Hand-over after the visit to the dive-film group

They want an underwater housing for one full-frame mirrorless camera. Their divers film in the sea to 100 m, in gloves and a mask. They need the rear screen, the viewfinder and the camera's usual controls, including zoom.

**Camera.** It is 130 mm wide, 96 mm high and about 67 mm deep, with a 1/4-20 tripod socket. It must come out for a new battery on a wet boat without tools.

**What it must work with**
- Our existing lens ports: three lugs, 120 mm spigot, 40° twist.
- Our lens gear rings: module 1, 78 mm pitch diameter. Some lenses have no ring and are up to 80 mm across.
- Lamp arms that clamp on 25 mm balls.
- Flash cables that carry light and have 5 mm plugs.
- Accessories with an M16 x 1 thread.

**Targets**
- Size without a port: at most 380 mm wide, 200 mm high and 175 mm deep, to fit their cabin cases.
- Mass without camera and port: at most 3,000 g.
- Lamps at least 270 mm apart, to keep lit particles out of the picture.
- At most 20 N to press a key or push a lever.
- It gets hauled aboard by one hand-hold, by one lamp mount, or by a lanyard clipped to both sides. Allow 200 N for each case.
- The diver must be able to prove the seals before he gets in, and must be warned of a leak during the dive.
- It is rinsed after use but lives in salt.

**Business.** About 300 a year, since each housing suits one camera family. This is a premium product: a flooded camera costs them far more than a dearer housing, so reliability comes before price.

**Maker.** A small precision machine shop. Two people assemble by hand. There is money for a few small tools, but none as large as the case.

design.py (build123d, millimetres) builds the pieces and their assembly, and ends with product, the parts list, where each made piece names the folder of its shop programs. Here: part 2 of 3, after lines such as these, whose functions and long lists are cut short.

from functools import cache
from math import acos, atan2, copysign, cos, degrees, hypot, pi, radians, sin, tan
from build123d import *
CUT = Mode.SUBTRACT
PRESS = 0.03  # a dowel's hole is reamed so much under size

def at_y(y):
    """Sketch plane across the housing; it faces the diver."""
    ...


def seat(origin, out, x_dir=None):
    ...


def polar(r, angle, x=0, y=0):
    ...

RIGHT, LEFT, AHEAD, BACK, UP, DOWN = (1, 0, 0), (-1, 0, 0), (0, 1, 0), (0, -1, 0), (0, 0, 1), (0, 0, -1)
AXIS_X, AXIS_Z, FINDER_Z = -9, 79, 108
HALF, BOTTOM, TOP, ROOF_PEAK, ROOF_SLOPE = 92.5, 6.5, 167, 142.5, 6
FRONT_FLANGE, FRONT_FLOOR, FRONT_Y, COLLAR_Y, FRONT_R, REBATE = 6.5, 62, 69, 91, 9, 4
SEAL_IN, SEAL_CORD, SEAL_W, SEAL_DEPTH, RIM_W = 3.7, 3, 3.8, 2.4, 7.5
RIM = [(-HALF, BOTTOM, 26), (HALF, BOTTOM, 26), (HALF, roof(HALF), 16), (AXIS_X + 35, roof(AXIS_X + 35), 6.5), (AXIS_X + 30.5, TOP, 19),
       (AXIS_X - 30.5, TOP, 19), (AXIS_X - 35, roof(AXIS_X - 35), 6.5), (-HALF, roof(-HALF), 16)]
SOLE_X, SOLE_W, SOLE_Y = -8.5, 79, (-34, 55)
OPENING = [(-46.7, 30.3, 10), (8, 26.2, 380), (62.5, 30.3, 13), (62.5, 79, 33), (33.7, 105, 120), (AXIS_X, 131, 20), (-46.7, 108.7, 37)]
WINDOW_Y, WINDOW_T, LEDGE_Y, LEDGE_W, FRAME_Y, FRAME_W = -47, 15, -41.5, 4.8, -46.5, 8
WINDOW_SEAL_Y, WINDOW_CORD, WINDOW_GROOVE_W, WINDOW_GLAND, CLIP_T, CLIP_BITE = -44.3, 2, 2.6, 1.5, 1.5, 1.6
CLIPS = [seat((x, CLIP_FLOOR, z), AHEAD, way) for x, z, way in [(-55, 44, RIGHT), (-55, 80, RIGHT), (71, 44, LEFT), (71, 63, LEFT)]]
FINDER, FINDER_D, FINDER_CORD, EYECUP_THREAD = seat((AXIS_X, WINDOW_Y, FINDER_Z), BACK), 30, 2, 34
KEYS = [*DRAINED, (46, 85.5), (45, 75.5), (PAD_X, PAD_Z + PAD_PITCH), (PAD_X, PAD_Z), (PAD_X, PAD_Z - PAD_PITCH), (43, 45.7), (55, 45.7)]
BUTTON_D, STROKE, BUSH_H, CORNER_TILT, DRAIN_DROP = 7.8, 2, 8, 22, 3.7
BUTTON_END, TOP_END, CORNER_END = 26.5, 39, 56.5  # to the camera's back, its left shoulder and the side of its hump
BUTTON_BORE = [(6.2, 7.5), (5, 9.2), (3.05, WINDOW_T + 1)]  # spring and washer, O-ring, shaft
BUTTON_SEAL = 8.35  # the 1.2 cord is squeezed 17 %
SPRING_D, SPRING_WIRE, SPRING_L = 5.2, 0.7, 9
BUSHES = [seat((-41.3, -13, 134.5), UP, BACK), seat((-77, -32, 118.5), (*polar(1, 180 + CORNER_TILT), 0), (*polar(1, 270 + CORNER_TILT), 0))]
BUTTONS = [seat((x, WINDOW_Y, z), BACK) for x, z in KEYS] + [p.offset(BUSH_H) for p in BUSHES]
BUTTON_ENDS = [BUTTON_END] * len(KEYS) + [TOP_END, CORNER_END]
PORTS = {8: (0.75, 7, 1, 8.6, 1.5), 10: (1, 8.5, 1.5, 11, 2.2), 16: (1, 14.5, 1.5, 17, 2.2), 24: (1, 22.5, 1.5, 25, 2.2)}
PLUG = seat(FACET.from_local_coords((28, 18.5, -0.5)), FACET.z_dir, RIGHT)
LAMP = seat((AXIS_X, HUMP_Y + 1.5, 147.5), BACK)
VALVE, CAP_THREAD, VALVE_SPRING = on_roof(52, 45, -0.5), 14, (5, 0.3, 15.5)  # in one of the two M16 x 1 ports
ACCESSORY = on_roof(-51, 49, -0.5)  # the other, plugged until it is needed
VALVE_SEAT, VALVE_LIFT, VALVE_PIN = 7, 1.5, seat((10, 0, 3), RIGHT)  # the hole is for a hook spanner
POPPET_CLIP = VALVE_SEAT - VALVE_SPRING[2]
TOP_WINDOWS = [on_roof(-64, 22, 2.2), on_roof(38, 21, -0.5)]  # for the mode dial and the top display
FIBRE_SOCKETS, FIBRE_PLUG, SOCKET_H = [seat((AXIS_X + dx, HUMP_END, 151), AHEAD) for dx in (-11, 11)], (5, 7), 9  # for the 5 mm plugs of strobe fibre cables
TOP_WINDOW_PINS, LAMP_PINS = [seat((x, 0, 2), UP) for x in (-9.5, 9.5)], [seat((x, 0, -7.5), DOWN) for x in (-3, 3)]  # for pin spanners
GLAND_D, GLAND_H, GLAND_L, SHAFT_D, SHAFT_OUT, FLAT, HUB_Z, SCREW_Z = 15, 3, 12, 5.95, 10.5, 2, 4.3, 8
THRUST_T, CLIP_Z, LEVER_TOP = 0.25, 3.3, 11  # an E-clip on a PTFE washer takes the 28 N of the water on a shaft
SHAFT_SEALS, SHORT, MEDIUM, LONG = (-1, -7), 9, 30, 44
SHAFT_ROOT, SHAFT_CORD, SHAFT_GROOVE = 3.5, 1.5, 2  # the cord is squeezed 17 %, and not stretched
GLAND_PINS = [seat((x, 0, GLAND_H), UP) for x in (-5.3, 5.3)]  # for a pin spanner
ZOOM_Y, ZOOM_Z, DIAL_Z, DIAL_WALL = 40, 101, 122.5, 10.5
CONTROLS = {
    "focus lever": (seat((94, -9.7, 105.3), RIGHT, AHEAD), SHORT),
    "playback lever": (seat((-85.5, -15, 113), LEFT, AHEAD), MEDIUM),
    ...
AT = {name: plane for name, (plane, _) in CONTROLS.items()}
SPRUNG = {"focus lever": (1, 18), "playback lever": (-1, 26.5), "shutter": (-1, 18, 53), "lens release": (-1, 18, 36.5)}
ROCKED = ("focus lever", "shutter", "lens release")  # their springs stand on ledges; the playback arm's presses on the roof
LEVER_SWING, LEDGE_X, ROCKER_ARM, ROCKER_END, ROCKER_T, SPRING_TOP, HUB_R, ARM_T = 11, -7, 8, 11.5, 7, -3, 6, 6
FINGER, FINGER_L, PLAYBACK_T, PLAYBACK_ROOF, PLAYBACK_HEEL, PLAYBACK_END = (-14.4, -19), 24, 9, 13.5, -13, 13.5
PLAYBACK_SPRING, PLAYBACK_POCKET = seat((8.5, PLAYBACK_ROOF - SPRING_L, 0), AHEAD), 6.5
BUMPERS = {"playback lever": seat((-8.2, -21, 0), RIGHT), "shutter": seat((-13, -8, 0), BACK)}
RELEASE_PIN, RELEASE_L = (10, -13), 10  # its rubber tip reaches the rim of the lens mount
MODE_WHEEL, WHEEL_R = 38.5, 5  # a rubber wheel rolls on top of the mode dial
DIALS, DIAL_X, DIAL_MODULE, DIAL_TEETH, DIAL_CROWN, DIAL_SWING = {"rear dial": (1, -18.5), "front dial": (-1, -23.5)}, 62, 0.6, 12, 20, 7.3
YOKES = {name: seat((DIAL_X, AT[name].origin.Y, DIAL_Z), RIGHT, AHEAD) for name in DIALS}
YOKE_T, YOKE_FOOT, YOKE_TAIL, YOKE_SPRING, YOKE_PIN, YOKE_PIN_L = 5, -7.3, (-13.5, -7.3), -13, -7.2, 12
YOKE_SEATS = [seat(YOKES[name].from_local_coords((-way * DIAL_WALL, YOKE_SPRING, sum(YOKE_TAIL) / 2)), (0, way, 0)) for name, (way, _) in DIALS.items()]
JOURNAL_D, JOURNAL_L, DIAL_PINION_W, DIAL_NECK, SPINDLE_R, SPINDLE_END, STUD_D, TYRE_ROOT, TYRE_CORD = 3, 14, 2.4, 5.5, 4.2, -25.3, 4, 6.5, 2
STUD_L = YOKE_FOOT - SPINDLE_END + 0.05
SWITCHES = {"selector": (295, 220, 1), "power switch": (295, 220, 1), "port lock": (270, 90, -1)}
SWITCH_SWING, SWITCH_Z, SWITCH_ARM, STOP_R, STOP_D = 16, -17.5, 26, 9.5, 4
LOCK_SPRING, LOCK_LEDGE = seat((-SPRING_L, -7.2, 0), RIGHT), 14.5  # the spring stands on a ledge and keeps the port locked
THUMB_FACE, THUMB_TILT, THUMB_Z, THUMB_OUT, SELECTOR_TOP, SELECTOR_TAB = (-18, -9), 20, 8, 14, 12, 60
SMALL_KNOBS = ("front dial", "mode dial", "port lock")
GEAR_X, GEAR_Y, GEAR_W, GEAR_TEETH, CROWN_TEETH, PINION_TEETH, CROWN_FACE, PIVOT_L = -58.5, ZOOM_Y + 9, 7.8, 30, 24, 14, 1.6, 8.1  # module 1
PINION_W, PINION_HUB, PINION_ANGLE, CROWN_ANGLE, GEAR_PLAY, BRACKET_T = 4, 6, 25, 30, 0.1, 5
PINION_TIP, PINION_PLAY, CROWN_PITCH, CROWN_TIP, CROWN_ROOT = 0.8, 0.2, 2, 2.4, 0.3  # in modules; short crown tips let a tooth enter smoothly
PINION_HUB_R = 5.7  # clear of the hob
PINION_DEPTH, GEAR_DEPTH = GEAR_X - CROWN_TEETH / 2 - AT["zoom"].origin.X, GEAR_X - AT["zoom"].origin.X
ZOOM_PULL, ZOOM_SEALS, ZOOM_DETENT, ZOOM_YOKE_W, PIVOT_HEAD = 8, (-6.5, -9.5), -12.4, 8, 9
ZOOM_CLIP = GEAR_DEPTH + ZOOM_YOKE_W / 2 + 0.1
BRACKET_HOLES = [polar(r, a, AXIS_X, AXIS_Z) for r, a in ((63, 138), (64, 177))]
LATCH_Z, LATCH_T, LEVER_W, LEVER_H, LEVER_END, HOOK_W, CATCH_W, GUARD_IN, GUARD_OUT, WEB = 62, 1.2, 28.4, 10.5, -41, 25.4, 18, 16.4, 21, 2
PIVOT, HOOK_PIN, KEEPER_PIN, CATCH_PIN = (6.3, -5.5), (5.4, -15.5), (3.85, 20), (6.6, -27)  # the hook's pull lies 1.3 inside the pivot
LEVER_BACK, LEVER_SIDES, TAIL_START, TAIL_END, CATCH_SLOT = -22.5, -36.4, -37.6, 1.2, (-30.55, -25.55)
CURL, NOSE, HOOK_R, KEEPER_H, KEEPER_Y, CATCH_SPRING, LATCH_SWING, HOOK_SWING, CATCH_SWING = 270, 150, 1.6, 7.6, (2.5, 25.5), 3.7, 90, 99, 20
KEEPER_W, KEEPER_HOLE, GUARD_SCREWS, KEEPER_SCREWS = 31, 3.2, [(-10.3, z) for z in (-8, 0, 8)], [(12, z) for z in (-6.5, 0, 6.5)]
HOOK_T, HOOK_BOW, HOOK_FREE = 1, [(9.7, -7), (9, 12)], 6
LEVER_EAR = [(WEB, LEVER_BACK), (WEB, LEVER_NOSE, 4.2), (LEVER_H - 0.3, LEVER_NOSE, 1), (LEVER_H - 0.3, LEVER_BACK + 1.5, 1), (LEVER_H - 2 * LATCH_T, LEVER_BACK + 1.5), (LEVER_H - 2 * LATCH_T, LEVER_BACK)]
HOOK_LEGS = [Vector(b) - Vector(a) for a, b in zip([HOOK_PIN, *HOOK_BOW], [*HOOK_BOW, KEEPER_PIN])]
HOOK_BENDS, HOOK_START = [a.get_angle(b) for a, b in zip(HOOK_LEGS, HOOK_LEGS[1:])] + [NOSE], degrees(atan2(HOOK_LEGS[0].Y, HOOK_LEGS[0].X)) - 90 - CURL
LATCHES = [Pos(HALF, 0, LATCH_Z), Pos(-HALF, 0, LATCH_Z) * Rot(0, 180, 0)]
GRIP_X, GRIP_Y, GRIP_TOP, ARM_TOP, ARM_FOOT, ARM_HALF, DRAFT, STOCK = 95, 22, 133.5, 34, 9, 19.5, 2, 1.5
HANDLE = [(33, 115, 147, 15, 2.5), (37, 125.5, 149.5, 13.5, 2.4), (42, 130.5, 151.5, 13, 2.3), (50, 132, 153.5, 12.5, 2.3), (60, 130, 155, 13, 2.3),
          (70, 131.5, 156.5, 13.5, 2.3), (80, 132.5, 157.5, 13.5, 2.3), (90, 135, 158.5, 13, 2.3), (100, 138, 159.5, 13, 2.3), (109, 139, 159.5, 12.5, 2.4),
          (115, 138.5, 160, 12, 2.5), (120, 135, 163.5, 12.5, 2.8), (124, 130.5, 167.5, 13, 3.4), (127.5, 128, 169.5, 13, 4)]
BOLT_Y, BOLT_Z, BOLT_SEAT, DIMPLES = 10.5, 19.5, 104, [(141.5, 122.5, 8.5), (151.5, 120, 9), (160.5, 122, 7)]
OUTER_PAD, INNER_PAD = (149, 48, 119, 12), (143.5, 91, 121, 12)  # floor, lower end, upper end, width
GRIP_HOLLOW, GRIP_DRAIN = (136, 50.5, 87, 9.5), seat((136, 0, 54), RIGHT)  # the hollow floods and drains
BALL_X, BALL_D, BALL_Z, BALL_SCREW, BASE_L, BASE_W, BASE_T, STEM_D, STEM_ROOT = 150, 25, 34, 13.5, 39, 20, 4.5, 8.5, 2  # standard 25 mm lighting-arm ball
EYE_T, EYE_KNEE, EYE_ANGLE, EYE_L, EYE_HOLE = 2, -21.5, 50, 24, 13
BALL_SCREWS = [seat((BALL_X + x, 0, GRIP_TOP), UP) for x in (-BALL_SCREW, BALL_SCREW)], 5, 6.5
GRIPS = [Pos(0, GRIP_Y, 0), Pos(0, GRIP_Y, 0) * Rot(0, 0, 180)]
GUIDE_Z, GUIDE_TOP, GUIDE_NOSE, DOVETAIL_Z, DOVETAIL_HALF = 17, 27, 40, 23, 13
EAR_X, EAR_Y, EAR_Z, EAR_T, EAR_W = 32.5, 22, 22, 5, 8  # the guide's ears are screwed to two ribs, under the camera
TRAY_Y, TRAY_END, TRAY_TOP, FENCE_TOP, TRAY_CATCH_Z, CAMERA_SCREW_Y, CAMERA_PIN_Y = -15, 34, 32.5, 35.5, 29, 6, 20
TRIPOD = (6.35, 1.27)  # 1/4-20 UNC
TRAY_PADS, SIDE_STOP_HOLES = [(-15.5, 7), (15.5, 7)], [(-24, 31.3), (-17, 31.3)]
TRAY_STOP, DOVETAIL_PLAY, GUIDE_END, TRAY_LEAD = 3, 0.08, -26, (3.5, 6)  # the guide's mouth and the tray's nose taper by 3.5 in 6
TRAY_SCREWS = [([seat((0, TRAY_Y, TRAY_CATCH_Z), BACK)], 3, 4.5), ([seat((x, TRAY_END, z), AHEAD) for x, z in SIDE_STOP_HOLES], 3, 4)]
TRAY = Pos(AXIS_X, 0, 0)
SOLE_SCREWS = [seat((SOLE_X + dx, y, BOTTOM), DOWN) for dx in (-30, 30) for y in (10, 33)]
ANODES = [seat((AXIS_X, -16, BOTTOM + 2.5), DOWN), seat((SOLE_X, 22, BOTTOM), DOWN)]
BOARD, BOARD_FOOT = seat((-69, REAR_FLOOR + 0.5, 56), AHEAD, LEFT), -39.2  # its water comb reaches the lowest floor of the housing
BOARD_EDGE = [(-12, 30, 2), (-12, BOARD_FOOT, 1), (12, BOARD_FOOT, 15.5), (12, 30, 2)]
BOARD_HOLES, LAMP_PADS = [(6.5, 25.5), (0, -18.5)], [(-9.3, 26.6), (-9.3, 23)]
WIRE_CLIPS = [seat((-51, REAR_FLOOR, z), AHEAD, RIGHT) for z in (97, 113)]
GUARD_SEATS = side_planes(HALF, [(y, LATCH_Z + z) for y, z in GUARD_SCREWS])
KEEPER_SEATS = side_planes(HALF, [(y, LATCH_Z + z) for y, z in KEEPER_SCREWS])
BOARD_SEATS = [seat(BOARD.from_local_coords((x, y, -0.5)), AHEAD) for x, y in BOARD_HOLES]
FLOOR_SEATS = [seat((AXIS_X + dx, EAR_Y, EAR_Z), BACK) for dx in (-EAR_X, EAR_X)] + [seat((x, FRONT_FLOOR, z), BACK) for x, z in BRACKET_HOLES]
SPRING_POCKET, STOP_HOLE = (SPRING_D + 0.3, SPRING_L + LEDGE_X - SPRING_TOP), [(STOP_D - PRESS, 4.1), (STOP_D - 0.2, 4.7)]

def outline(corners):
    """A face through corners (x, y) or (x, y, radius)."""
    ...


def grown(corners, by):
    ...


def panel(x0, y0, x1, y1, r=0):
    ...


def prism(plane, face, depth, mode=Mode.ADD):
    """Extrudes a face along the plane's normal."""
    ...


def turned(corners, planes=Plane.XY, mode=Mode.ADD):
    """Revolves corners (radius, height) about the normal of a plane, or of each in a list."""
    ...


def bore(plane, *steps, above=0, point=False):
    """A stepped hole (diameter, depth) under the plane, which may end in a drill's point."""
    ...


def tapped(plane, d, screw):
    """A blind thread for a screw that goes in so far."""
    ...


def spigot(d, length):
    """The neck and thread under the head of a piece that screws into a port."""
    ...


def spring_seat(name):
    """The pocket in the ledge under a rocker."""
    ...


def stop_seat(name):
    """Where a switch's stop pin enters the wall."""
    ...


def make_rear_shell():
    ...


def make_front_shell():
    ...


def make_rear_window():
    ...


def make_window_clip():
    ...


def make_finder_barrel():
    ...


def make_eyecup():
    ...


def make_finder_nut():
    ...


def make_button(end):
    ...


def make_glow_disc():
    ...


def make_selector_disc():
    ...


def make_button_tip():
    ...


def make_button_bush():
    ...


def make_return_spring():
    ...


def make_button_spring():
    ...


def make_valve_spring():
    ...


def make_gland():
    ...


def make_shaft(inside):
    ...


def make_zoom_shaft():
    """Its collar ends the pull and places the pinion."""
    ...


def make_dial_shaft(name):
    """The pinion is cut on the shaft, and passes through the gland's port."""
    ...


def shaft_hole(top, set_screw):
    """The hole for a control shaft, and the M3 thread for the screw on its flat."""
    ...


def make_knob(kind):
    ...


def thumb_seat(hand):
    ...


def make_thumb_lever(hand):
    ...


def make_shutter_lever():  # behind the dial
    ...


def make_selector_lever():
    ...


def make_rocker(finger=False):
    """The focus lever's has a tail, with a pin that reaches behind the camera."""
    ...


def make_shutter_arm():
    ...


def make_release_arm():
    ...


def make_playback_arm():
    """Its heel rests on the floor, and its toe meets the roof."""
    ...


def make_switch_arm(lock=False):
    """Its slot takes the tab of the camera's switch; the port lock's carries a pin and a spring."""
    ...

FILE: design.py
def make_dial_yoke():
    """It swings on the shaft's journal, along z; the spindle hangs from its foot, and the spring pushes its tail."""
    half, (back, front), face = YOKE_T / 2, YOKE_TAIL, (DIAL_MODULE * DIAL_CROWN - DIAL_PINION_W) / 2 - 0.15
    side, end = seat((-half, 0, 0), RIGHT, DOWN), YOKE_SPRING - 3.5
    corners = [(face, half), (back, half), (back, end, 2), (front, end, 2), (front, -half, 1.6), (-3, -half, 1.6), (-3, YOKE_FOOT), (3, YOKE_FOOT), (3, -half, 1.6), (face, -half)]
    with BuildPart() as yoke:
        prism(side, outline([(-z, *rest) for z, *rest in corners]), YOKE_T)
        for way in (1, -1):
            prism(Plane.XY.offset(back), panel(way * (DIAL_WALL - SPRING_L), end, way * half, YOKE_SPRING + 3.2), front - back, CUT)
        for y, d in [(YOKE_SPRING, 3.7), (YOKE_PIN, 3 - PRESS)]:
            bore(seat((half, y, (back + front) / 2), RIGHT), (d, YOKE_T))
        bore(Plane.XY.offset(face), (JOURNAL_D, face - back))
        bore(seat((0, YOKE_FOOT, 0), BACK), (3, -YOKE_FOOT))
    return yoke.part


def make_dial_spindle():
    """It takes the tyre in one or other of its grooves."""
    face, rim, root = -DIAL_MODULE * (DIAL_TEETH / 2 + CROWN_PITCH), DIAL_MODULE * (DIAL_CROWN + CROWN_FACE) / 2, TYRE_ROOT / 2
    half, hole, floor = TYRE_CORD / 2 - 0.05, STUD_D / 2 + 0.025, YOKE_FOOT - 0.1
    grooves = [c for z in sorted(z for _, z in DIALS.values()) for c in ((SPINDLE_R, z - half), (root, z - half), (root, z + half), (SPINDLE_R, z + half))]
    with BuildPart() as spindle:
        turned([(hole, SPINDLE_END), (SPINDLE_R, SPINDLE_END), *grooves, (SPINDLE_R, floor - 1.2), (rim, floor - 1.2), (rim, face), (SPINDLE_R, face), (SPINDLE_R, floor), (hole, floor)])
        add(Pos(0, 0, face) * crown(DIAL_CROWN, DIAL_MODULE))
    return spindle.part


def make_drive_wheel():
    with BuildPart() as wheel:
        turned([(0, -2.5), (WHEEL_R - 0.1, -2.5), (WHEEL_R, 2.5), (0, 2.5)])
        with BuildSketch():
            Circle(2.85)
            add(panel(FLAT - 0.1, -4, 5, 4), mode=CUT)
        extrude(amount=3, both=True, mode=CUT)
    return wheel.part


def teeth(count, play, addendum, module=1):
    """Involute outline with a tooth on x; play and addendum are in modules."""
    base, root, tip = count / 2 * cos(radians(PINION_ANGLE)), count / 2 - 1.25, count / 2 + addendum
    involute = lambda r: tan(a := acos(min(base / r, 1))) - a
    half = lambda r: degrees((pi / 2 - play) / count + involute(count / 2) - involute(r))
    radii, edges = [root + (tip - root) * k / 4 for k in range(5)], []
    for at in (360 / count * k for k in range(count)):
        rise, fall = ([Vector(polar(module * r, at + way * half(r))) for r in radii[::-way]] for way in (-1, 1))
        edges += [Edge.make_spline(rise), Edge.make_line(rise[-1], fall[0]), Edge.make_spline(fall), Edge.make_line(fall[-1], polar(module * root, at + 360 / count - half(root)))]
    return Face(Wire(edges))


def crown(count, module=1):
    """A ring of face teeth, with a gap on x."""
    inner, outer, root, tip = (module * size for size in ((count - CROWN_FACE) / 2, (count + CROWN_FACE) / 2, CROWN_ROOT, CROWN_TIP))
    wide = tip * tan(radians(CROWN_ANGLE))
    with BuildPart() as ring:
        turned([(inner, 0), (outer, 0), (outer, tip), (inner, tip)])
        gap = prism(Plane.YZ.offset(-2 * module), outline([(0, root), (wide, root + tip), (-wide, root + tip)]), 4 * module, Mode.PRIVATE)
        with PolarLocations(module * count / 2, count):
            add(gap, mode=CUT)
    return ring.part


def make_zoom_pinion():
    with BuildPart() as pinion:
        prism(Plane.XY.offset(-PINION_W / 2), teeth(PINION_TEETH, PINION_PLAY, PINION_TIP), PINION_W)
        turned([(0, 0), (PINION_HUB_R, 0), (PINION_HUB_R, PINION_W / 2 + PINION_HUB - 0.1), (0, PINION_W / 2 + PINION_HUB - 0.1)])
        shaft_hole(10, (PINION_W + PINION_HUB) / 2)
    return pinion.part


def make_zoom_gear():
    with BuildPart() as gear:
        prism(Plane.XY, teeth(GEAR_TEETH, GEAR_PLAY, 1), -GEAR_W)
        turned([(13, -3), (17, -3), (17, 3 - GEAR_W), (13, 3 - GEAR_W)], mode=CUT)
        add(crown(CROWN_TEETH))
        bore(Plane.XY, (5.1, GEAR_W))
    return gear.part


def make_zoom_yoke():
    foot = ZOOM_Y - GEAR_Y + 0.2
    with BuildPart() as yoke:
        prism(Plane.XY.offset(-ZOOM_YOKE_W / 2), outline([(foot, -5.5), (5.5, -5.5, 5.4), (5.5, 5.5, 5.4), (foot, 5.5)]), ZOOM_YOKE_W)
        bore(Plane.XY.offset(ZOOM_YOKE_W / 2), (6, ZOOM_YOKE_W))
        bore(seat((foot, 0, 0), LEFT), (3, -foot))
    return yoke.part


def make_gear_bracket():
    """The head of the gear's pivot runs in its slot."""
    upper, lower = holes = [(x - GEAR_X, z - ZOOM_Z) for x, z in BRACKET_HOLES]
    with BuildPart() as bracket:
        with BuildSketch() as plan:
            add(grown([upper, (-ZOOM_PULL - 4, 4), lower, (3, -3)], 4.5))
            with Locations(*holes):
                Circle(3.4 / 2, mode=CUT)
            with Locations((-ZOOM_PULL / 2, 0)):
                SlotCenterToCenter(ZOOM_PULL + 1, PIVOT_HEAD + 0.2, mode=CUT)
        extrude(plan.sketch, BRACKET_T, dir=UP)
    return bracket.part


def make_pivot_screw(d=5, length=PIVOT_L, head=PIVOT_HEAD):
    with BuildPart() as screw:
        turned([(0, -4.5), (1.15, -4.5), (1.5, -4.15), (1.5, -1), (1.15, -1), (1.15, 0), (d / 2, 0), (d / 2, length), (head / 2, length), (head / 2, length + 2.2, 0.5), (0, length + 2.2)])
        prism(Plane.XY.offset(length + 2.2), panel(-head, -0.6, head, 0.6), -1, CUT)
    return screw.part


def make_spindle_screw():
    return make_pivot_screw(STUD_D, STUD_L, STUD_D + 3)


def make_blanking_plug(d=10, r=7.5):
    with BuildPart() as plug:
        turned([(0, -8), *spigot(d, 8), (r, 0), (r, 3), (r - 0.5, 3.5), (0, 3.5)])
        prism(Plane.XY.offset(3.5), panel(-r - 1.5, -0.6, r + 1.5, 0.6), -1.3, CUT)
    return plug.part


def make_lamp_lens():
    with BuildPart() as lens:
        turned([(0, -7.5), *spigot(10, 7.5), (7.25, 0), (7.25, 1.5), (4.25, 1.5), (4.25, 5, 3), (0, 5)])
        bore(seat((0, 0, -7.5), DOWN), (3.1, 6), point=True)
        bore(LAMP_PINS, (1.5, 1.6), point=True)
    return lens.part


def make_fibre_socket():
    """A flash trigger's LED is pushed into its inner end, and shines through the clear floor into the fibre."""
    with BuildPart() as socket:
        turned([(0, -7.5), *spigot(10, 7.5), (GLAND_D / 2, 0), (GLAND_D / 2, SOCKET_H - 0.4), (GLAND_D / 2 - 0.4, SOCKET_H), (0, SOCKET_H)])
        bore(Plane.XY.offset(SOCKET_H), FIBRE_PLUG)
        bore(seat((0, 0, -7.5), DOWN), (3.1, 5.5))
        bore([pin.offset(SOCKET_H - GLAND_H) for pin in GLAND_PINS], (1.5, 1.6), point=True)
    return socket.part


def make_top_window():
    with BuildPart() as window:
        turned([(0, -7.5), *spigot(24, 7.5), (14, 0), (14, 1), (12, 2), (0, 2)])
        bore(TOP_WINDOW_PINS, (2, 2), point=True)
    return window.part


def make_valve_body():
    r = CAP_THREAD / 2
    with BuildPart() as body:
        turned([(4, -8), *spigot(16, 8), (10, 0), (10, 5.5), (9.5, 6), (8.25, 6), (8.25, 8), (r - 0.75, 8), (r - 0.75, 10.2), (r, 10.2), (r, 14.4), (r - 0.6, 15),
                (5, 15), (5, 12.5), (3.7, 12.5), (3.7, 11.3), (2, 11.3), (2, VALVE_SEAT), (4, VALVE_SEAT)])  # M14 x 1 under the cap
        bore(VALVE_PIN, (3, 2.5), point=True)
    return body.part

def make_valve_poppet():
    with BuildPart() as poppet:
        stem = [(0, -2), (1.2, -2), (1.5, -1.7), (1.5, -0.65), (1.15, -0.65), (1.15, 0), (1.5, 0)]
        turned([*[(r, POPPET_CLIP + z) for r, z in stem], (1.5, 5), (1.95, 5.5), (1.95, 12.5), (4.2, 12.5), (4.2, 13.7), (1.2, 13.7), (1.2, 15), (2, 15), (2, 16), (0, 16)])
        with Locations((2.5, 0, 8.3), (-2.5, 0, 8.3)):
            Box(2, 5, 7.6, mode=CUT)
    return poppet.part


def make_valve_cap():
    r = CAP_THREAD / 2
    with BuildPart() as cap:
        turned([(7.5, 8.4), (7.8, 8), (8.4, 8), (9, 8.6), (9, 18.4), (8.4, 19), (0, 19), (0, 17.5), (r + 0.2, 17.5), (r + 0.2, 15), (r, 15), (r, 10.2), (7.5, 10.2)])
    return cap.part

def make_latch_guard():
    rib = [(0, -1), (12, -1, 3), (16, -14, 8), (16, -33, 4), (0, -33)]
    with BuildPart() as guard:
        prism(Plane.XY.offset(-GUARD_OUT), outline(rib), 2 * GUARD_OUT)
        prism(Plane.XZ, outline([(0, -GUARD_OUT), (7, -GUARD_OUT), (16, -GUARD_OUT + 2.5), (16, GUARD_OUT - 2.5), (7, GUARD_OUT), (0, GUARD_OUT)]), 40, Mode.INTERSECT)
        prism(Plane.XY.offset(-GUARD_IN), outline([(WEB, 0), (20, 0), (20, -40), (0, -40), (0, -22), (WEB, -22)]), 2 * GUARD_IN, CUT)
        prism(Plane.YZ.offset(WEB), outline([(-27.4, -CATCH_W / 2), (-19.5, -CATCH_W / 2, 2), (-19.5, CATCH_W / 2, 2), (-27.4, CATCH_W / 2)]), 1.6)
        bore(seat((*PIVOT, GUARD_OUT), UP), (3 - PRESS, 2 * GUARD_OUT))
        for y, z in GUARD_SCREWS:
            bore(seat((WEB, y, z), RIGHT), (3.4, WEB))
    return guard.part


def folded(corners, t=LATCH_T):
    """The section of a sheet that is bent, at an inner radius of one thickness, along the middle line through corners."""
    with BuildSketch() as section:
        with BuildLine():
            FilletPolyline(*corners, radius=1.5 * t)
        trace(line_width=t)
    return section.sketch


def make_latch_lever():
    back, side = LEVER_H - LATCH_T / 2, (LEVER_W - LATCH_T) / 2
    with BuildPart() as lever:
        prism(at_y(LEVER_BACK), folded([(WEB, -side), (back, -side), (back, side), (WEB, side)]), LEVER_BACK - LEVER_SIDES)
        prism(Plane.YZ.offset(LEVER_H), panel(TAIL_START, 2 * LATCH_T - LEVER_W / 2, LEVER_SIDES, LEVER_W / 2 - 2 * LATCH_T), -LATCH_T)
        prism(Plane.XY.offset(-LEVER_W / 2), folded([(back, TAIL_START), (back, LEVER_END + LATCH_T / 2), (TAIL_END, LEVER_END + LATCH_T / 2)]), LEVER_W)
        fillet(lever.edges().filter_by(Axis.Y).group_by(Axis.X)[0], 5)
        for z in (-LEVER_W / 2, LEVER_W / 2 - LATCH_T):
            prism(Plane.XY.offset(z), outline(LEVER_EAR), LATCH_T)
        prism(Plane.YZ.offset(LEVER_H), panel(CATCH_SLOT[0], -CATCH_W / 2 - 0.2, CATCH_SLOT[1], CATCH_W / 2 + 0.2), -LATCH_T, CUT)
        for pin in (PIVOT, HOOK_PIN, CATCH_PIN):
            bore(seat((*pin, LEVER_W / 2), UP), (3.05, LEVER_W))
    return lever.part


def make_latch_hook():
    r = HOOK_R + HOOK_T / 2
    with BuildPart() as hook:
        with BuildSketch():
            with BuildLine():
                edge = CenterArc(HOOK_PIN, r, HOOK_START, CURL)
                for leg, bend in zip(HOOK_LEGS, HOOK_BENDS):
                    edge = Line(edge @ 1, edge @ 1 + leg)
                    edge = JernArc(edge @ 1, edge % 1, r, bend)
            trace(line_width=HOOK_T)
        extrude(amount=HOOK_W / 2, both=True)
    return hook.part


def make_latch_keeper():
    side = (KEEPER_W - LATCH_T) / 2
    with BuildPart() as keeper:
        prism(at_y(KEEPER_Y[1]), folded([(KEEPER_H, -side), (LATCH_T / 2, -side), (LATCH_T / 2, side), (KEEPER_H, side)]), KEEPER_Y[1] - KEEPER_Y[0])
        fillet(keeper.edges().filter_by(Axis.Z).group_by(Axis.X)[-1], 3)
        bore(seat((*KEEPER_PIN, KEEPER_W / 2), UP), (3.05, KEEPER_W))
        with BuildSketch(Plane.YZ):
            with Locations(*KEEPER_SCREWS):
                Circle(KEEPER_HOLE / 2)
        extrude(amount=LATCH_T, mode=CUT)
    return keeper.part


def make_safety_catch():
    barb = [(0.2, -27.7), (1.35, -26.3), (1.65, -26.3), (1.65, -27.7), (4.1, -27.7), (4.1, -26), (5.1, -24.5)]
    with BuildPart() as catch:
        prism(Plane.XY.offset(-CATCH_W / 2), outline([*barb, (9.1, -24.5), (9.1, -27), (14.3, -27), (14.3, -30.5), (7.4, -30.5), (7.4, -32), (0.2, -32)]), CATCH_W)
        bore(seat((*CATCH_PIN, CATCH_W / 2), UP), (3.1, CATCH_W))
        bore(seat((CATCH_SPRING, LEVER_END + LATCH_T + SPRING_L, 0), BACK), (SPRING_POCKET[0], 0), above=3)
    return catch.part


def handle_section(z, x0, x1, half, n):
    """A full oval; both halves lean in from the die's parting at y = 0."""
    lean, sides = half * tan(radians(DRAFT)), []
    for way in (1, -1):
        turns = [pi * k / 12 for k in range(13)]
        reach = [(abs(cos(t)) ** n + sin(t) ** n) ** (-1 / n) if 0 < t < pi else 1 for t in turns]
        points = [((x0 + x1) / 2 + ((x1 - x0) / 2 - lean * r * sin(t)) * r * cos(t), way * half * r * sin(t), z) for t, r in zip(turns, reach)]
        sides.append(Edge.make_spline(points, [(-lean, way * half, 0), (-lean, -way * half, 0)], parameters=list(range(13))))
    return Face(Wire(sides))


@cache
def grip_casting():
    """The grip as it leaves the die, with stock on its two seats."""
    foot = GRIP_X - STOCK
    arm = [(foot, ARM_FOOT), (BOLT_SEAT + 0.5, ARM_FOOT, 1.5), (BOLT_SEAT + 0.5, BOLT_Z, 1.5), (146.5, 29, 2), (149, ARM_TOP, 1), (foot, ARM_TOP)]
    rib = [(100, 11.5), (113, 11.5, 8), (134, 19, 8), (141, 29), (100, 29)]
    with BuildPart() as grip:
        for corners, half in [(arm, ARM_HALF), (rib, 3)]:
            extrude(Plane.XZ * outline(corners), half, both=True, taper=DRAFT)
        fillet([grip.edges().sort_by_distance((120, y, 23))[0] for y in (-3, 3)], 1.5)
        for way in (1, -1):
            prism(Plane.XY, outline([(120, 25 * way), (120, ARM_HALF * way), (148, ARM_HALF * way, 13), (149.5, 2 * way), (160, 25 * way)]), 40, CUT)
        loft([handle_section(*row) for row in HANDLE])
        loft([handle_section(z, *HANDLE[-1][1:]) for z in (HANDLE[-1][0], GRIP_TOP + STOCK)])
        eaves = GRIP_TOP + STOCK - 0.1 - 20 * tan(radians(DRAFT))
        prism(Plane.YZ.offset(100), outline([(-20, eaves), (0, GRIP_TOP + STOCK - 0.1), (20, eaves), (0, 200)]), 100, CUT)
        for way in (AHEAD, BACK):
            for x, z, floor in DIMPLES:
                turned([(0, floor), (0.9, floor), (1.4, 20), (0, 20)], seat((x, 0, z), way), CUT)
    return grip.part


def pad_outline(pad, more=0):
    floor, z0, z1, width = pad
    return Plane.YZ.offset(floor), panel(-width / 2 - more, z0 - more, width / 2 + more, z1 + more, width / 2 + more - 0.5)


def make_grip():
    with BuildPart() as grip:
        add(grip_casting())
        split(bisect_by=Plane.YZ.offset(GRIP_X))
        split(bisect_by=Plane.XY.offset(GRIP_TOP), keep=Keep.BOTTOM)
        prism(*pad_outline(OUTER_PAD), 25, CUT)
        prism(*pad_outline(INNER_PAD), -20, CUT)
        prism(*pad_outline(GRIP_HOLLOW), 25, CUT)
        bore(GRIP_DRAIN, (3, 8), above=1)
        for y in (-BOLT_Y, BOLT_Y):
            bore(seat((BOLT_SEAT, y, BOLT_Z), RIGHT), (14, 0), (9, 10), above=45)
        tapped(*BALL_SCREWS)
    return grip.part


def make_pad(pad, crown):
    """A silicone plug, a little larger than its pocket, under an arched crown (x, z)."""
    floor = pad[0]
    with BuildPart() as part:
        with BuildSketch(Plane.XZ):
            with BuildLine():
                ThreePointArc(*crown)
                Polyline(crown[2], (floor, crown[2][1]), (floor, crown[0][1]), crown[0])
            make_face()
        extrude(amount=10, both=True)
        prism(*pad_outline(pad, 0.15), copysign(20, crown[1][0] - floor), Mode.INTERSECT)
        fillet(part.faces().filter_by(GeomType.CYLINDER).sort_by(SortBy.RADIUS)[-1].edges(), 1.5)
    return part.part


def make_outer_pad():
    return make_pad(OUTER_PAD, [(155.3, 47), (161.8, 88), (163, 120)])


def make_inner_pad():
    return make_pad(INNER_PAD, [(134.7, 90), (133.3, 103), (135, 122)])


def make_ball_mount():
    with BuildPart() as mount:
        with BuildSketch(Plane.XZ) as section:
            with Locations((0, BALL_Z)):
                Circle(BALL_D / 2)
            add(panel(-STEM_D / 2, 0, STEM_D / 2, BALL_Z))
            add(outline([(0, 0), (15, 0), (15, BALL_Z - 1.8), (9.7, BALL_Z - 1.8), (9.7, BALL_Z + 1.8), (15, BALL_Z + 1.8), (15, BALL_Z + 11), (0, BALL_Z + 11)]), mode=Mode.INTERSECT)
            fillet(section.vertices().sort_by_distance((STEM_D / 2, BALL_Z - BALL_D / 2, 0))[0], 1.2)
        revolve()
        with BuildSketch():
            RectangleRounded(BASE_L, BASE_W, 4)
            with GridLocations(2 * BALL_SCREW, 0, 2, 1):
                Circle(5.5 / 2, mode=CUT)
        extrude(amount=BASE_T)
        fillet(mount.edges().sort_by_distance((STEM_D / 2, 0, BASE_T))[0], STEM_ROOT)
    return mount.part


def make_lanyard_eye():
    knee = (EYE_KNEE, EYE_T / 2)
    tip, centre = (polar(r, 180 - EYE_ANGLE, *knee) for r in (EYE_L, EYE_L - BASE_W / 2))
    with BuildPart() as eye:
        extrude(Plane.XZ * folded([(BASE_L / 2, EYE_T / 2), knee, tip], EYE_T), BASE_W / 2, both=True)
        corners = eye.edges().filter_by(lambda e: abs(e.length - EYE_T) < 0.01 and e.geom_type == GeomType.LINE).group_by(Axis.X)
        fillet(corners[0], BASE_W / 2 - 0.1)
        fillet(eye.edges().filter_by(Axis.Z).group_by(Axis.X)[-1], 4)
        bore(seat((centre[0], 0, centre[1]), (sin(radians(EYE_ANGLE)), 0, cos(radians(EYE_ANGLE)))), (EYE_HOLE, 2), above=2)
        with GridLocations(2 * BALL_SCREW, 0, 2, 1):
            Hole(5.5 / 2)
    return eye.part


def dovetail(play):
    narrow = DOVETAIL_HALF - (GUIDE_TOP + 0.2 - DOVETAIL_Z) / tan(radians(60))
    foot = DOVETAIL_HALF - play - play / tan(radians(60))
    return outline([(-foot, DOVETAIL_Z + play), (foot, DOVETAIL_Z + play), (narrow - play, GUIDE_TOP + 0.2), (play - narrow, GUIDE_TOP + 0.2)])


def make_tray_guide():
    tip = EAR_X + EAR_W / 2
    ear = [(18.5, GUIDE_END, 2), (18.5, EAR_Y - EAR_T, 3.2), (tip, EAR_Y - EAR_T), (tip, EAR_Y), (18.5, EAR_Y, 3.2), (18.5, GUIDE_NOSE)]
    with BuildPart() as guide:
        prism(Plane.XY.offset(GUIDE_Z), outline(ear + [(-x, *rest) for x, *rest in ear[::-1]]), GUIDE_TOP - GUIDE_Z)
        prism(at_y(GUIDE_NOSE), dovetail(0), 100, CUT)
        mouth = [(DOVETAIL_HALF + 2, GUIDE_END), (DOVETAIL_HALF + 2 - 2 * TRAY_LEAD[0], GUIDE_END + 2 * TRAY_LEAD[1])]
        prism(Plane.XY.offset(DOVETAIL_Z), outline(mouth + [(-x, y) for x, y in mouth[::-1]]), GUIDE_TOP - DOVETAIL_Z, CUT)
        prism(Plane.XY.offset(DOVETAIL_Z), panel(-10.5, TRAY_Y - PIVOT_L - 0.2, 10.5, TRAY_Y + 1, 1.6), -3.5, CUT)
        prism(Plane.XY.offset(GUIDE_Z), panel(-9.5, TRAY_Y + 5, 9.5, EAR_Y - 2 * EAR_T, 3.2), DOVETAIL_Z - GUIDE_Z, CUT)
        prism(Plane.XY.offset(GUIDE_TOP), panel(11.5, TRAY_END, 18.5, GUIDE_NOSE), TRAY_STOP)
        for x in (-EAR_X, EAR_X):
            bore(seat((x, EAR_Y, EAR_Z), AHEAD), (3.4, EAR_T))
    return guide.part


def make_tray():
    with BuildPart() as tray:
        prism(Plane.XY.offset(GUIDE_TOP), panel(-26, TRAY_Y, 26, TRAY_END - 2, 2), TRAY_TOP - GUIDE_TOP)
        prism(Plane.XY.offset(GUIDE_TOP), panel(-29, TRAY_END - 6, 35, TRAY_END, 1), FENCE_TOP - GUIDE_TOP)
        prism(at_y(TRAY_END), dovetail(DOVETAIL_PLAY), TRAY_END - TRAY_Y)
        for way in (1, -1):
            corner = [(way * DOVETAIL_HALF, TRAY_END), (way * (DOVETAIL_HALF - TRAY_LEAD[0]), TRAY_END), (way * DOVETAIL_HALF, TRAY_END - TRAY_LEAD[1])]
            prism(Plane.XY.offset(DOVETAIL_Z), outline(corner), GUIDE_TOP - DOVETAIL_Z, CUT)
        for x, y in TRAY_PADS:
            prism(Plane.XY.offset(TRAY_TOP), panel(x - 6.2, y - 16.2, x + 6.2, y + 16.2, 3.2), -0.7, CUT)
        bore(seat((0, CAMERA_SCREW_Y, TRAY_TOP), UP), (16, 1.5), (6.5, 5), (15, 10))
        bore(seat((0, CAMERA_PIN_Y, TRAY_TOP), UP), (4 - PRESS, 10))
        for hole in TRAY_SCREWS:
            tapped(*hole)
    return tray.part


def make_tray_pad():
    with BuildPart() as pad:
        prism(Plane.XY, panel(-6, -16, 6, 16, 3), 1)
    return pad.part


def make_side_stop():  # the left wing of the tray's fence
    with BuildPart() as stop:
        with BuildSketch():
            add(outline([(-13, 27.5, 1.5), (-13, 35, 1.5), (-28.5, 35, 1), (-29.5, 31.8, 1), (-45, 33.8, 1), (-45.3, 31, 1), (-29, 28.8, 2), (-28, 27.5, 1)]))
            with Locations(*SIDE_STOP_HOLES):
                Circle(3.4 / 2, mode=CUT)
        extrude(amount=2)
    return stop.part


def make_tray_catch():
    with BuildPart() as catch:
        prism(Plane.XY, panel(-5.8, -9, 5.8, 5.8, 5.7), PIVOT_L - 0.7)
        fillet(catch.faces().sort_by(Axis.Z)[-1].edges(), 1)
        Hole(5.1 / 2)
    return catch.part


def make_camera_screw():
    r = TRIPOD[0] / 2
    with BuildPart() as screw:  # 1/4-20 UNC tripod thread
        turned([(0, -8.5), (6.6, -8.5), (7, -8.1), (7, -5), (r, -5), (r, -1.4), (2, -1.4), (2, -0.65), (2.4, -0.65), (2.4, 1.2), (r, 1.2), (r, 4.2), (2.4, 5), (0, 5)])
        prism(Plane.XY.offset(-8.5), panel(-9, -1.1, 9, 1.1), 1.8, CUT)
    return screw.part


def make_bottom_guard():
    with BuildPart() as guard:
        prism(Plane.XY, panel(SOLE_X - SOLE_W / 2, SOLE_Y[0], SOLE_X + SOLE_W / 2, SOLE_Y[1], 6), BOTTOM)
        fillet(guard.faces().sort_by(Axis.Z)[0].edges(), 3)
        prism(Plane.XY.offset(BOTTOM), panel(-60, -50, 60, 0.5), -0.3, CUT)
        for half, start in [(33, 40), (23.5, -29)]:
            prism(Plane.XY.offset(BOTTOM), panel(SOLE_X - half, start, SOLE_X + half, 70, 3.2), -2.5, CUT)
        bore(SOLE_SCREWS, (8.5, -2.5), (4.5, 0), above=BOTTOM)
        bore([seat((p.origin.X, p.origin.Y, BOTTOM), DOWN) for p in ANODES], (16, 0), above=BOTTOM)
    return guard.part


def make_anode():  # meant to waste away; its screw reaches bare metal in a masked thread
    with BuildPart() as anode:
        turned([(1.7, 0), (6, 0), (6, 2.2), (5.7, 2.5), (3.36, 2.5), (1.7, 0.84)])
    return anode.part


def make_alarm_board():
    with BuildPart() as board:
        with BuildSketch():
            add(outline(BOARD_EDGE))
            with Locations(*BOARD_HOLES):
                Circle(3.2 / 2, mode=CUT)
        extrude(amount=1.6)
    return board.part


def standard(corners):
    """A bought round part."""
    with BuildPart() as part:
        turned(corners)
    return part.part


def washer(inner, outer, t):
    return standard([(inner / 2, 0), (outer / 2, 0), (outer / 2, t), (inner / 2, t)])


def dowel(d, length):
    return standard([(0, 0), (0.4 * d, 0), (d / 2, 0.1 * d), (d / 2, length - 0.1 * d), (0.4 * d, length), (0, length)])


def screw(d, length, head, key):
    """A socket screw; head: its corners (radius, height)."""
    with BuildPart() as part:
        turned([(0, -length), (0.38 * d, -length), (d / 2, 0.12 * d - length), *head, (0, head[-1][1])])
        with BuildSketch(Plane.XY.offset(head[-1][1])):
            RegularPolygon(key / 2, 6, major_radius=False)
        extrude(amount=-0.55 * key, mode=CUT)
    return part.part


def cap_screw(d, length):
    r, key = {3: (2.75, 2.5), 5: (4.25, 4), 8: (6.5, 6)}[d]
    return screw(d, length, [(d / 2, 0), (r, 0), (r, 0.9 * d), (r - 0.1 * d, d)], key)


def button_screw(d, length):
    return screw(d, length, [(d / 2, 0), (0.95 * d, 0), (0.95 * d, 0.1 * d), (0.75 * d, 0.37 * d), (0.42 * d, 0.55 * d)], d / 2 + 0.5)


def rivet(grip):
    return standard([(0, -grip - 1.8), (2.6, -grip - 1.8, 1.7), (2.6, -grip), (1.5, -grip), (1.5, 0), (2.6, 0), (2.6, 1.8, 1.7), (0, 1.8)])


def o_ring(inner, cord):
    return Solid.make_torus((inner + cord) / 2, cord / 2)


def laid_o_ring(face, cord):
    path = face.outer_wire()
    return Solid.sweep(Face(Wire.make_circle(cord / 2, Plane(path @ 0, z_dir=path % 0))), path)


def e_clip(groove, outer, t):
    with BuildPart() as clip:
        add(washer(groove, outer, t))
        prism(Plane.XY, outline([(0, -0.4 * groove), (outer, -0.9 * groove), (outer, 0.9 * groove), (0, 0.4 * groove)]), t, CUT)
    return clip.part


def lens(d, t, clear, below, above):
    """Within its clear radius each face bulges, or is sunk if the size is negative."""
    with BuildPart() as glass:
        with BuildSketch(Plane.XZ):
            with BuildLine():
                for z, sag in [(0, -below), (t, above)]:
                    TangentArc((0, z + sag), (clear, z), tangent=(1, 0)) if sag else Line((0, z), (clear, z))
                Polyline((clear, 0), (d / 2, 0), (d / 2, t), (clear, t))
                Line((0, -below), (0, t + above))
            make_face()
        revolve()
    return glass.part


def wire_clip():
    with BuildPart() as clip:
        prism(Plane.XY, panel(-3, -3, 3, 3, 1), 3)
        prism(at_y(3), outline([(-1.3, 0.8), (1.3, 0.8), (1.3, 2.2), (0.4, 2.2), (0.4, 3), (-0.4, 3), (-0.4, 2.2), (-1.3, 2.2)]), 6, CUT)
    return clip.part


if __name__ == "__main__":
    def on(plane, z=0, x=0, y=0):
        return plane.location * Pos(x, y, z)

    def inner(name, depth):
        """The place of a piece on a shaft; a sprung lever turns from its x to its y."""
        return on(AT[name], -depth) * Rot(180 * (name in SPRUNG and SPRUNG[name][0] < 0), 0, 0)

    def port_seal(plane, d):
        return on(plane, 0.55 * PORTS[d][2] - PORTS[d][4])

    def side_of(place, x, y, z):
        return place * Pos(x, y, z) * Rot(0, 90, 0)

    shafts = {length: make_shaft(length) for length in (SHORT, MEDIUM, LONG)}
    button, tip, glow, spring, bush, gland = make_button(BUTTON_END), make_button_tip(), make_glow_disc(), make_return_spring(), make_button_bush(), make_gland()

    button_spring = make_button_spring()
    rocker, switch_arm, selector, small_knob = make_rocker(), make_switch_arm(), make_selector_lever(), make_knob("small")
    yoke, spindle, stud, socket, bumper = make_dial_yoke(), make_dial_spindle(), make_spindle_screw(), make_fibre_socket(), standard([(0, -1.5), (2.1, -1.5), (2.5, 0), (0, 0)])

    left_lever, pivot_screw, top_window, window_clip, anode, tray_pad = make_thumb_lever(-1), make_pivot_screw(), make_top_window(), make_window_clip(), make_anode(), make_tray_pad()
    guard, lever, hook, keeper, catch = make_latch_guard(), make_latch_lever(), make_latch_hook(), make_latch_keeper(), make_safety_catch()
    grip, outer_pad, inner_pad, ball, eye = make_grip(), make_outer_pad(), make_inner_pad(), make_ball_mount(), make_lanyard_eye()
    button_seal, shaft_seal, seal_8, seal_10, seal_24 = o_ring(3, 1.2), o_ring(SHAFT_ROOT, SHAFT_CORD), o_ring(7, 1), o_ring(8.5, 1.5), o_ring(22.5, 1.5)
    button_washer, clip, thrust_washer, shaft_clip, set_screw = washer(3.2, 6, 0.5), e_clip(2.3, 6, 0.6), washer(6.1, 9, THRUST_T), e_clip(5, 11, 0.7), screw(3, 4, [(1.5, 0)], 1.5)
    m3x5, m3x6, m3x8, m3x16, m4x8, m5, m8 = button_screw(3, 5), button_screw(3, 6), button_screw(3, 8), cap_screw(3, 16), button_screw(4, 8), cap_screw(5, 14), cap_screw(8, 20)
    sunk_screw = screw(3, 6, [(1.5, -1.86), (3.36, 0)], 2)

    gear = seat((GEAR_X, GEAR_Y, ZOOM_Z), BACK, RIGHT)
    spindles = [seat(p.origin, UP, RIGHT) for p in YOKES.values()]
    ball_places = [g * Pos(BALL_X, 0, GRIP_TOP + EYE_T) for g in GRIPS]
    tray_back, camera_screw = seat((AXIS_X, TRAY_Y, TRAY_CATCH_Z), BACK, RIGHT), seat((AXIS_X, CAMERA_SCREW_Y, TRAY_TOP), UP)
    # Set screws: the control, and the height along its shaft
    hubs = [(n, SCREW_Z) for n in CONTROLS]
    hubs += [(n, -depth) for n, (_, *depths) in SPRUNG.items() for depth in depths] + [(n, SWITCH_Z) for n in SWITCHES] + [("zoom", -(PINION_W + PINION_HUB) / 2 - PINION_DEPTH)]
    arms = {n: inner(n, depths[-1]) for n, (_, *depths) in SPRUNG.items()}
    finger, lever_springs = arms["focus lever"] * Pos(*FINGER, ROCKER_T / 2 - FINGER_L), {n: on(spring_seat(n), -SPRING_POCKET[1]) for n in ROCKED}
    lever_springs["playback lever"] = arms["playback lever"] * on(PLAYBACK_SPRING)
    release = arms["lens release"] * Pos(*RELEASE_PIN, RELEASE_L - ARM_T / 2) * Rot(180, 0, 0)
    lever_springs["port lock"] = on(AT["port lock"], SWITCH_Z) * on(LOCK_SPRING)
    selectors, lock_pin = ("selector", "power switch"), polar(SWITCH_ARM, SWITCHES["port lock"][0])
    small_ports = [*AT.values(), LAMP, PLUG, *FIBRE_SOCKETS]
    thumbs = [AT[n].location * thumb_seat(SPRUNG[n][0]).location for n in ("focus lever", "playback lever")]

    assembly = Compound(children=[
        Location() * make_front_shell(),  # Front shell-1
        Location() * make_rear_shell(),  # Rear shell-1
        on(at_y(SEAL_DEPTH / 2)) * laid_o_ring(grown(RIM, (SEAL_CORD - SEAL_W) / 2 - SEAL_IN - 0.1), SEAL_CORD),  # Main O-ring-1
        Location() * make_rear_window(),  # Rear window-1
        on(at_y(WINDOW_SEAL_Y)) * laid_o_ring(grown(OPENING, LEDGE_W - WINDOW_GLAND / 2), WINDOW_CORD),  # Window O-ring-1
        *[on(p) * window_clip for p in CLIPS],  # Window clip
        *[on(p, CLIP_T) * m3x5 for p in CLIPS],  # Clip screw
        on(FINDER) * make_finder_barrel(),  # Finder barrel-1
        on(FINDER) * make_eyecup(),  # Eyecup-1
        on(FINDER, -WINDOW_T - 5.5) * make_finder_nut(),  # Finder nut-1
        on(FINDER, -5.3) * o_ring(26.5, FINDER_CORD),  # Finder O-ring-1
        on(FINDER, 7) * lens(25, 3.9, 9.8, 1.7, 0),  # Eye lens-1
        on(FINDER, 9.9) * o_ring(24.7, 1.5),  # Lens O-ring-1
        on(FINDER, -21) * lens(22, 4, 9, -1.4, -1.4),  # Field lens-1
        *[on(p) * button for p in BUTTONS[:len(KEYS)]],  # Button
        on(BUTTONS[-2]) * make_button(TOP_END),  # Top button-1
        on(BUTTONS[-1]) * make_button(CORNER_END),  # Corner button-1
        *[on(p, STROKE - SPRING_L) * button_spring for p in BUTTONS],  # Button spring
        *[on(p, -BUTTON_BORE[0][1]) * button_washer for p in BUTTONS],  # Button washer
        *[on(p, -BUTTON_SEAL) * button_seal for p in BUTTONS],  # Button O-ring
        *[on(p, -WINDOW_T - 0.6) * clip for p in BUTTONS],  # Button E-clip
        *[place * tip for place in [on(p, -end) for p, end in zip(BUTTONS, BUTTON_ENDS)] + [finger, release]],  # Button tip
        *[place * glow for place in [on(p, STROKE + 3) for p in BUTTONS] + thumbs],  # Glow disc
        *[on(p) * bush for p in BUSHES],  # Button bush
        *[port_seal(p, 8) * seal_8 for p in BUSHES],  # Bush O-ring
        *[on(p) * gland for p in AT.values()],  # Gland
        *[port_seal(p, 10) * seal_10 for p in small_ports],  # Port O-ring
        *[on(p) * shafts[SHORT] for p, length in CONTROLS.values() if length == SHORT],  # Short shaft
        *[on(p) * shafts[MEDIUM] for p, length in CONTROLS.values() if length == MEDIUM],  # Medium shaft
        on(AT["shutter"]) * shafts[LONG],  # Long shaft-1
        on(AT["rear dial"]) * make_dial_shaft("rear dial"),  # Rear dial shaft-1
        on(AT["front dial"]) * make_dial_shaft("front dial"),  # Front dial shaft-1
        on(AT["zoom"]) * make_zoom_shaft(),  # Zoom shaft-1
        *[on(p, z) * shaft_seal for n, p in AT.items() for z in (ZOOM_SEALS if n == "zoom" else SHAFT_SEALS)],  # Shaft O-ring
        on(AT["zoom"], ZOOM_DETENT) * shaft_seal,  # Detent O-ring-1
        *[on(p, GLAND_H) * thrust_washer for p in AT.values()],  # Thrust washer
        *[place * shaft_clip for place in [on(p, CLIP_Z) for p in AT.values()] + [on(AT["zoom"], -ZOOM_CLIP - 0.7)]],  # Shaft E-clip
        *[side_of(on(AT[n]), FLAT + 4, 0, z) * set_screw for n, z in hubs],  # Set screw, thread lock
        on(AT["focus lever"]) * make_thumb_lever(1),  # Right-hand lever-1
        *[on(AT[n]) * left_lever for n in ("playback lever", "lens release")],  # Left-hand lever
        on(AT["shutter"]) * make_shutter_lever(),  # Shutter lever-1
        *[inner(n, SPRUNG[n][1]) * rocker for n in ROCKED[1:]],  # Rocker
        arms["focus lever"] * make_rocker(finger=True),  # Focus arm-1
        finger * dowel(3, FINGER_L),  # Finger pin-1
        arms["playback lever"] * make_playback_arm(),  # Playback arm-1
        arms["shutter"] * make_shutter_arm(),  # Shutter arm-1
        arms["lens release"] * make_release_arm(),  # Release arm-1
        release * dowel(3, RELEASE_L),  # Release pin-1
        *[arms[n] * on(p) * Rot(180, 0, 0) * bumper for n, p in BUMPERS.items()],  # Bumper
        *[lever_springs[n] * spring for n in (*SPRUNG, "port lock")],  # Lever spring
        on(AT["rear dial"]) * make_knob("dial"),  # Dial knob-1
        *[on(AT[n]) * small_knob for n in SMALL_KNOBS],  # Small knob
        inner("mode dial", MODE_WHEEL) * make_drive_wheel(),  # Drive wheel-1
        *[on(p) * yoke for p in YOKES.values()],  # Dial yoke
        *[on(p) * spindle for p in spindles],  # Dial spindle
        *[on(p, YOKE_FOOT) * Rot(180, 0, 0) * stud for p in spindles],  # Spindle screw, thread lock
        *[on(p, z) * o_ring(6, TYRE_CORD) for p, (_, z) in zip(spindles, DIALS.values())],  # Dial tyre
        *[on(p) * spring for p in YOKE_SEATS],  # Yoke spring
        *[on(p, 2 * DIAL_WALL - SPRING_L) * m3x16 for p in YOKE_SEATS],  # Yoke screw, thread lock
        *[Pos(0, 0, YOKE_PIN - YOKE_SPRING) * on(p, DIAL_WALL + YOKE_T / 2 - YOKE_PIN_L) * dowel(3, YOKE_PIN_L) for p in YOKE_SEATS],  # Yoke pin
        on(AT["zoom"]) * make_knob("zoom"),  # Zoom knob-1
        inner("zoom", PINION_DEPTH) * Rot(180, 0, 0) * make_zoom_pinion(),  # Zoom pinion-1
        inner("zoom", GEAR_DEPTH) * make_zoom_yoke(),  # Zoom yoke-1
        on(gear) * make_zoom_gear(),  # Zoom gear-1
        on(gear, GEAR_Y - FRONT_FLOOR) * make_gear_bracket(),  # Gear bracket-1
        *[place * pivot_screw for place in (on(gear, 0.2) * Rot(180, 0, 0), on(tray_back))],  # Pivot screw, thread lock
        *[on(p, EAR_T) * cap_screw(3, 8) for p in FLOOR_SEATS],  # Floor screw
        *[on(AT[n]) * selector for n in selectors],  # Selector lever
        on(AT["selector"], SELECTOR_TOP) * make_selector_disc(),  # Selector disc-1
        *[on(AT[n], SWITCH_Z) * switch_arm for n in selectors],  # Switch arm
        on(AT["port lock"], SWITCH_Z) * make_switch_arm(lock=True),  # Lock arm-1
        on(AT["port lock"], SWITCH_Z - ARM_T / 2, *lock_pin) * dowel(4, 16),  # Lock pin-1
        *[on(stop_seat(n), -4) * dowel(STOP_D, 16) for n in SWITCHES],  # Stop pin
        on(PLUG) * Rot(0, 0, -15) * make_blanking_plug(),  # Blanking plug-1
        on(ACCESSORY) * make_blanking_plug(16, 10),  # Accessory plug-1
        port_seal(ACCESSORY, 16) * o_ring(14.5, 1.5),  # Accessory O-ring-1
        *[on(p) * top_window for p in TOP_WINDOWS],  # Top window
        *[port_seal(p, 24) * seal_24 for p in TOP_WINDOWS],  # Top window O-ring
        *[on(p) * socket for p in FIBRE_SOCKETS],  # Fibre socket
        on(VALVE) * make_valve_body(),  # Valve body-1
        port_seal(VALVE, 16) * o_ring(14.5, 1.5),  # Valve O-ring-1
        on(VALVE) * make_valve_poppet(),  # Valve poppet-1
        on(VALVE, 11.9) * o_ring(4, 1.5),  # Poppet O-ring-1
        on(VALVE, POPPET_CLIP) * make_valve_spring(),  # Valve spring-1
        on(VALVE, POPPET_CLIP - 0.6) * clip,  # Poppet E-clip-1
        on(VALVE) * make_valve_cap(),  # Valve cap-1
        on(VALVE, 9.1) * o_ring(12.5, 1.5),  # Cap O-ring-1
        on(LAMP) * make_lamp_lens(),  # Lamp lens-1
        on(LAMP, -8.5) * standard([(0, -4), (0.4, -4), (0.4, 0), (1.9, 0), (1.9, 1), (1.5, 1), (1.5, 5.2, 1.4), (0, 5.2)]),  # Alarm LED-1
        on(BOARD) * make_alarm_board(),  # Alarm board-1
        *[on(p) * washer(3.2, 7, 0.5) for p in BOARD_SEATS],  # Board washer
        *[on(p, 2.1) * m3x8 for p in BOARD_SEATS],  # Board screw
        *[on(p) * wire_clip() for p in WIRE_CLIPS],  # Wire clip
        *[place * guard for place in LATCHES],  # Latch guard
        *[on(p, WEB) * m3x8 for p in GUARD_SEATS],  # Guard screw
        *[place * lever for place in LATCHES],  # Latch lever
        *[place * hook for place in LATCHES],  # Latch hook
        *[place * catch for place in LATCHES],  # Safety catch
        *[place * Pos(CATCH_SPRING, LEVER_END + LATCH_T, 0) * Rot(-90, 0, 0) * spring for place in LATCHES],  # Catch spring
        *[place * Pos(*pin, LEVER_W / 2) * rivet(LEVER_W) for place in LATCHES for pin in (HOOK_PIN, CATCH_PIN)],  # Latch rivet
        *[place * Pos(*KEEPER_PIN, KEEPER_W / 2) * rivet(KEEPER_W) for place in LATCHES],  # Keeper rivet
        *[place * Pos(*PIVOT, -20) * dowel(3, 40) for place in LATCHES],  # Latch pin
        *[place * Pos(*PIVOT, z - 1) * washer(3.2, 6, 2) for place in LATCHES for z in (-15.3, 15.3)],  # Latch spacer
        *[place * keeper for place in LATCHES],  # Latch keeper
        *[on(p, LATCH_T) * m3x6 for p in KEEPER_SEATS],  # Keeper screw, thread lock
        TRAY * make_tray_guide(),  # Tray guide-1
        TRAY * make_tray(),  # Tray-1
        *[TRAY * Pos(x, y, TRAY_TOP - 0.7) * tray_pad for x, y in TRAY_PADS],  # Tray pad
        on(camera_screw) * make_camera_screw(),  # Camera screw-1
        on(camera_screw, -1.4) * e_clip(4, 9, 0.7),  # Camera screw E-clip-1
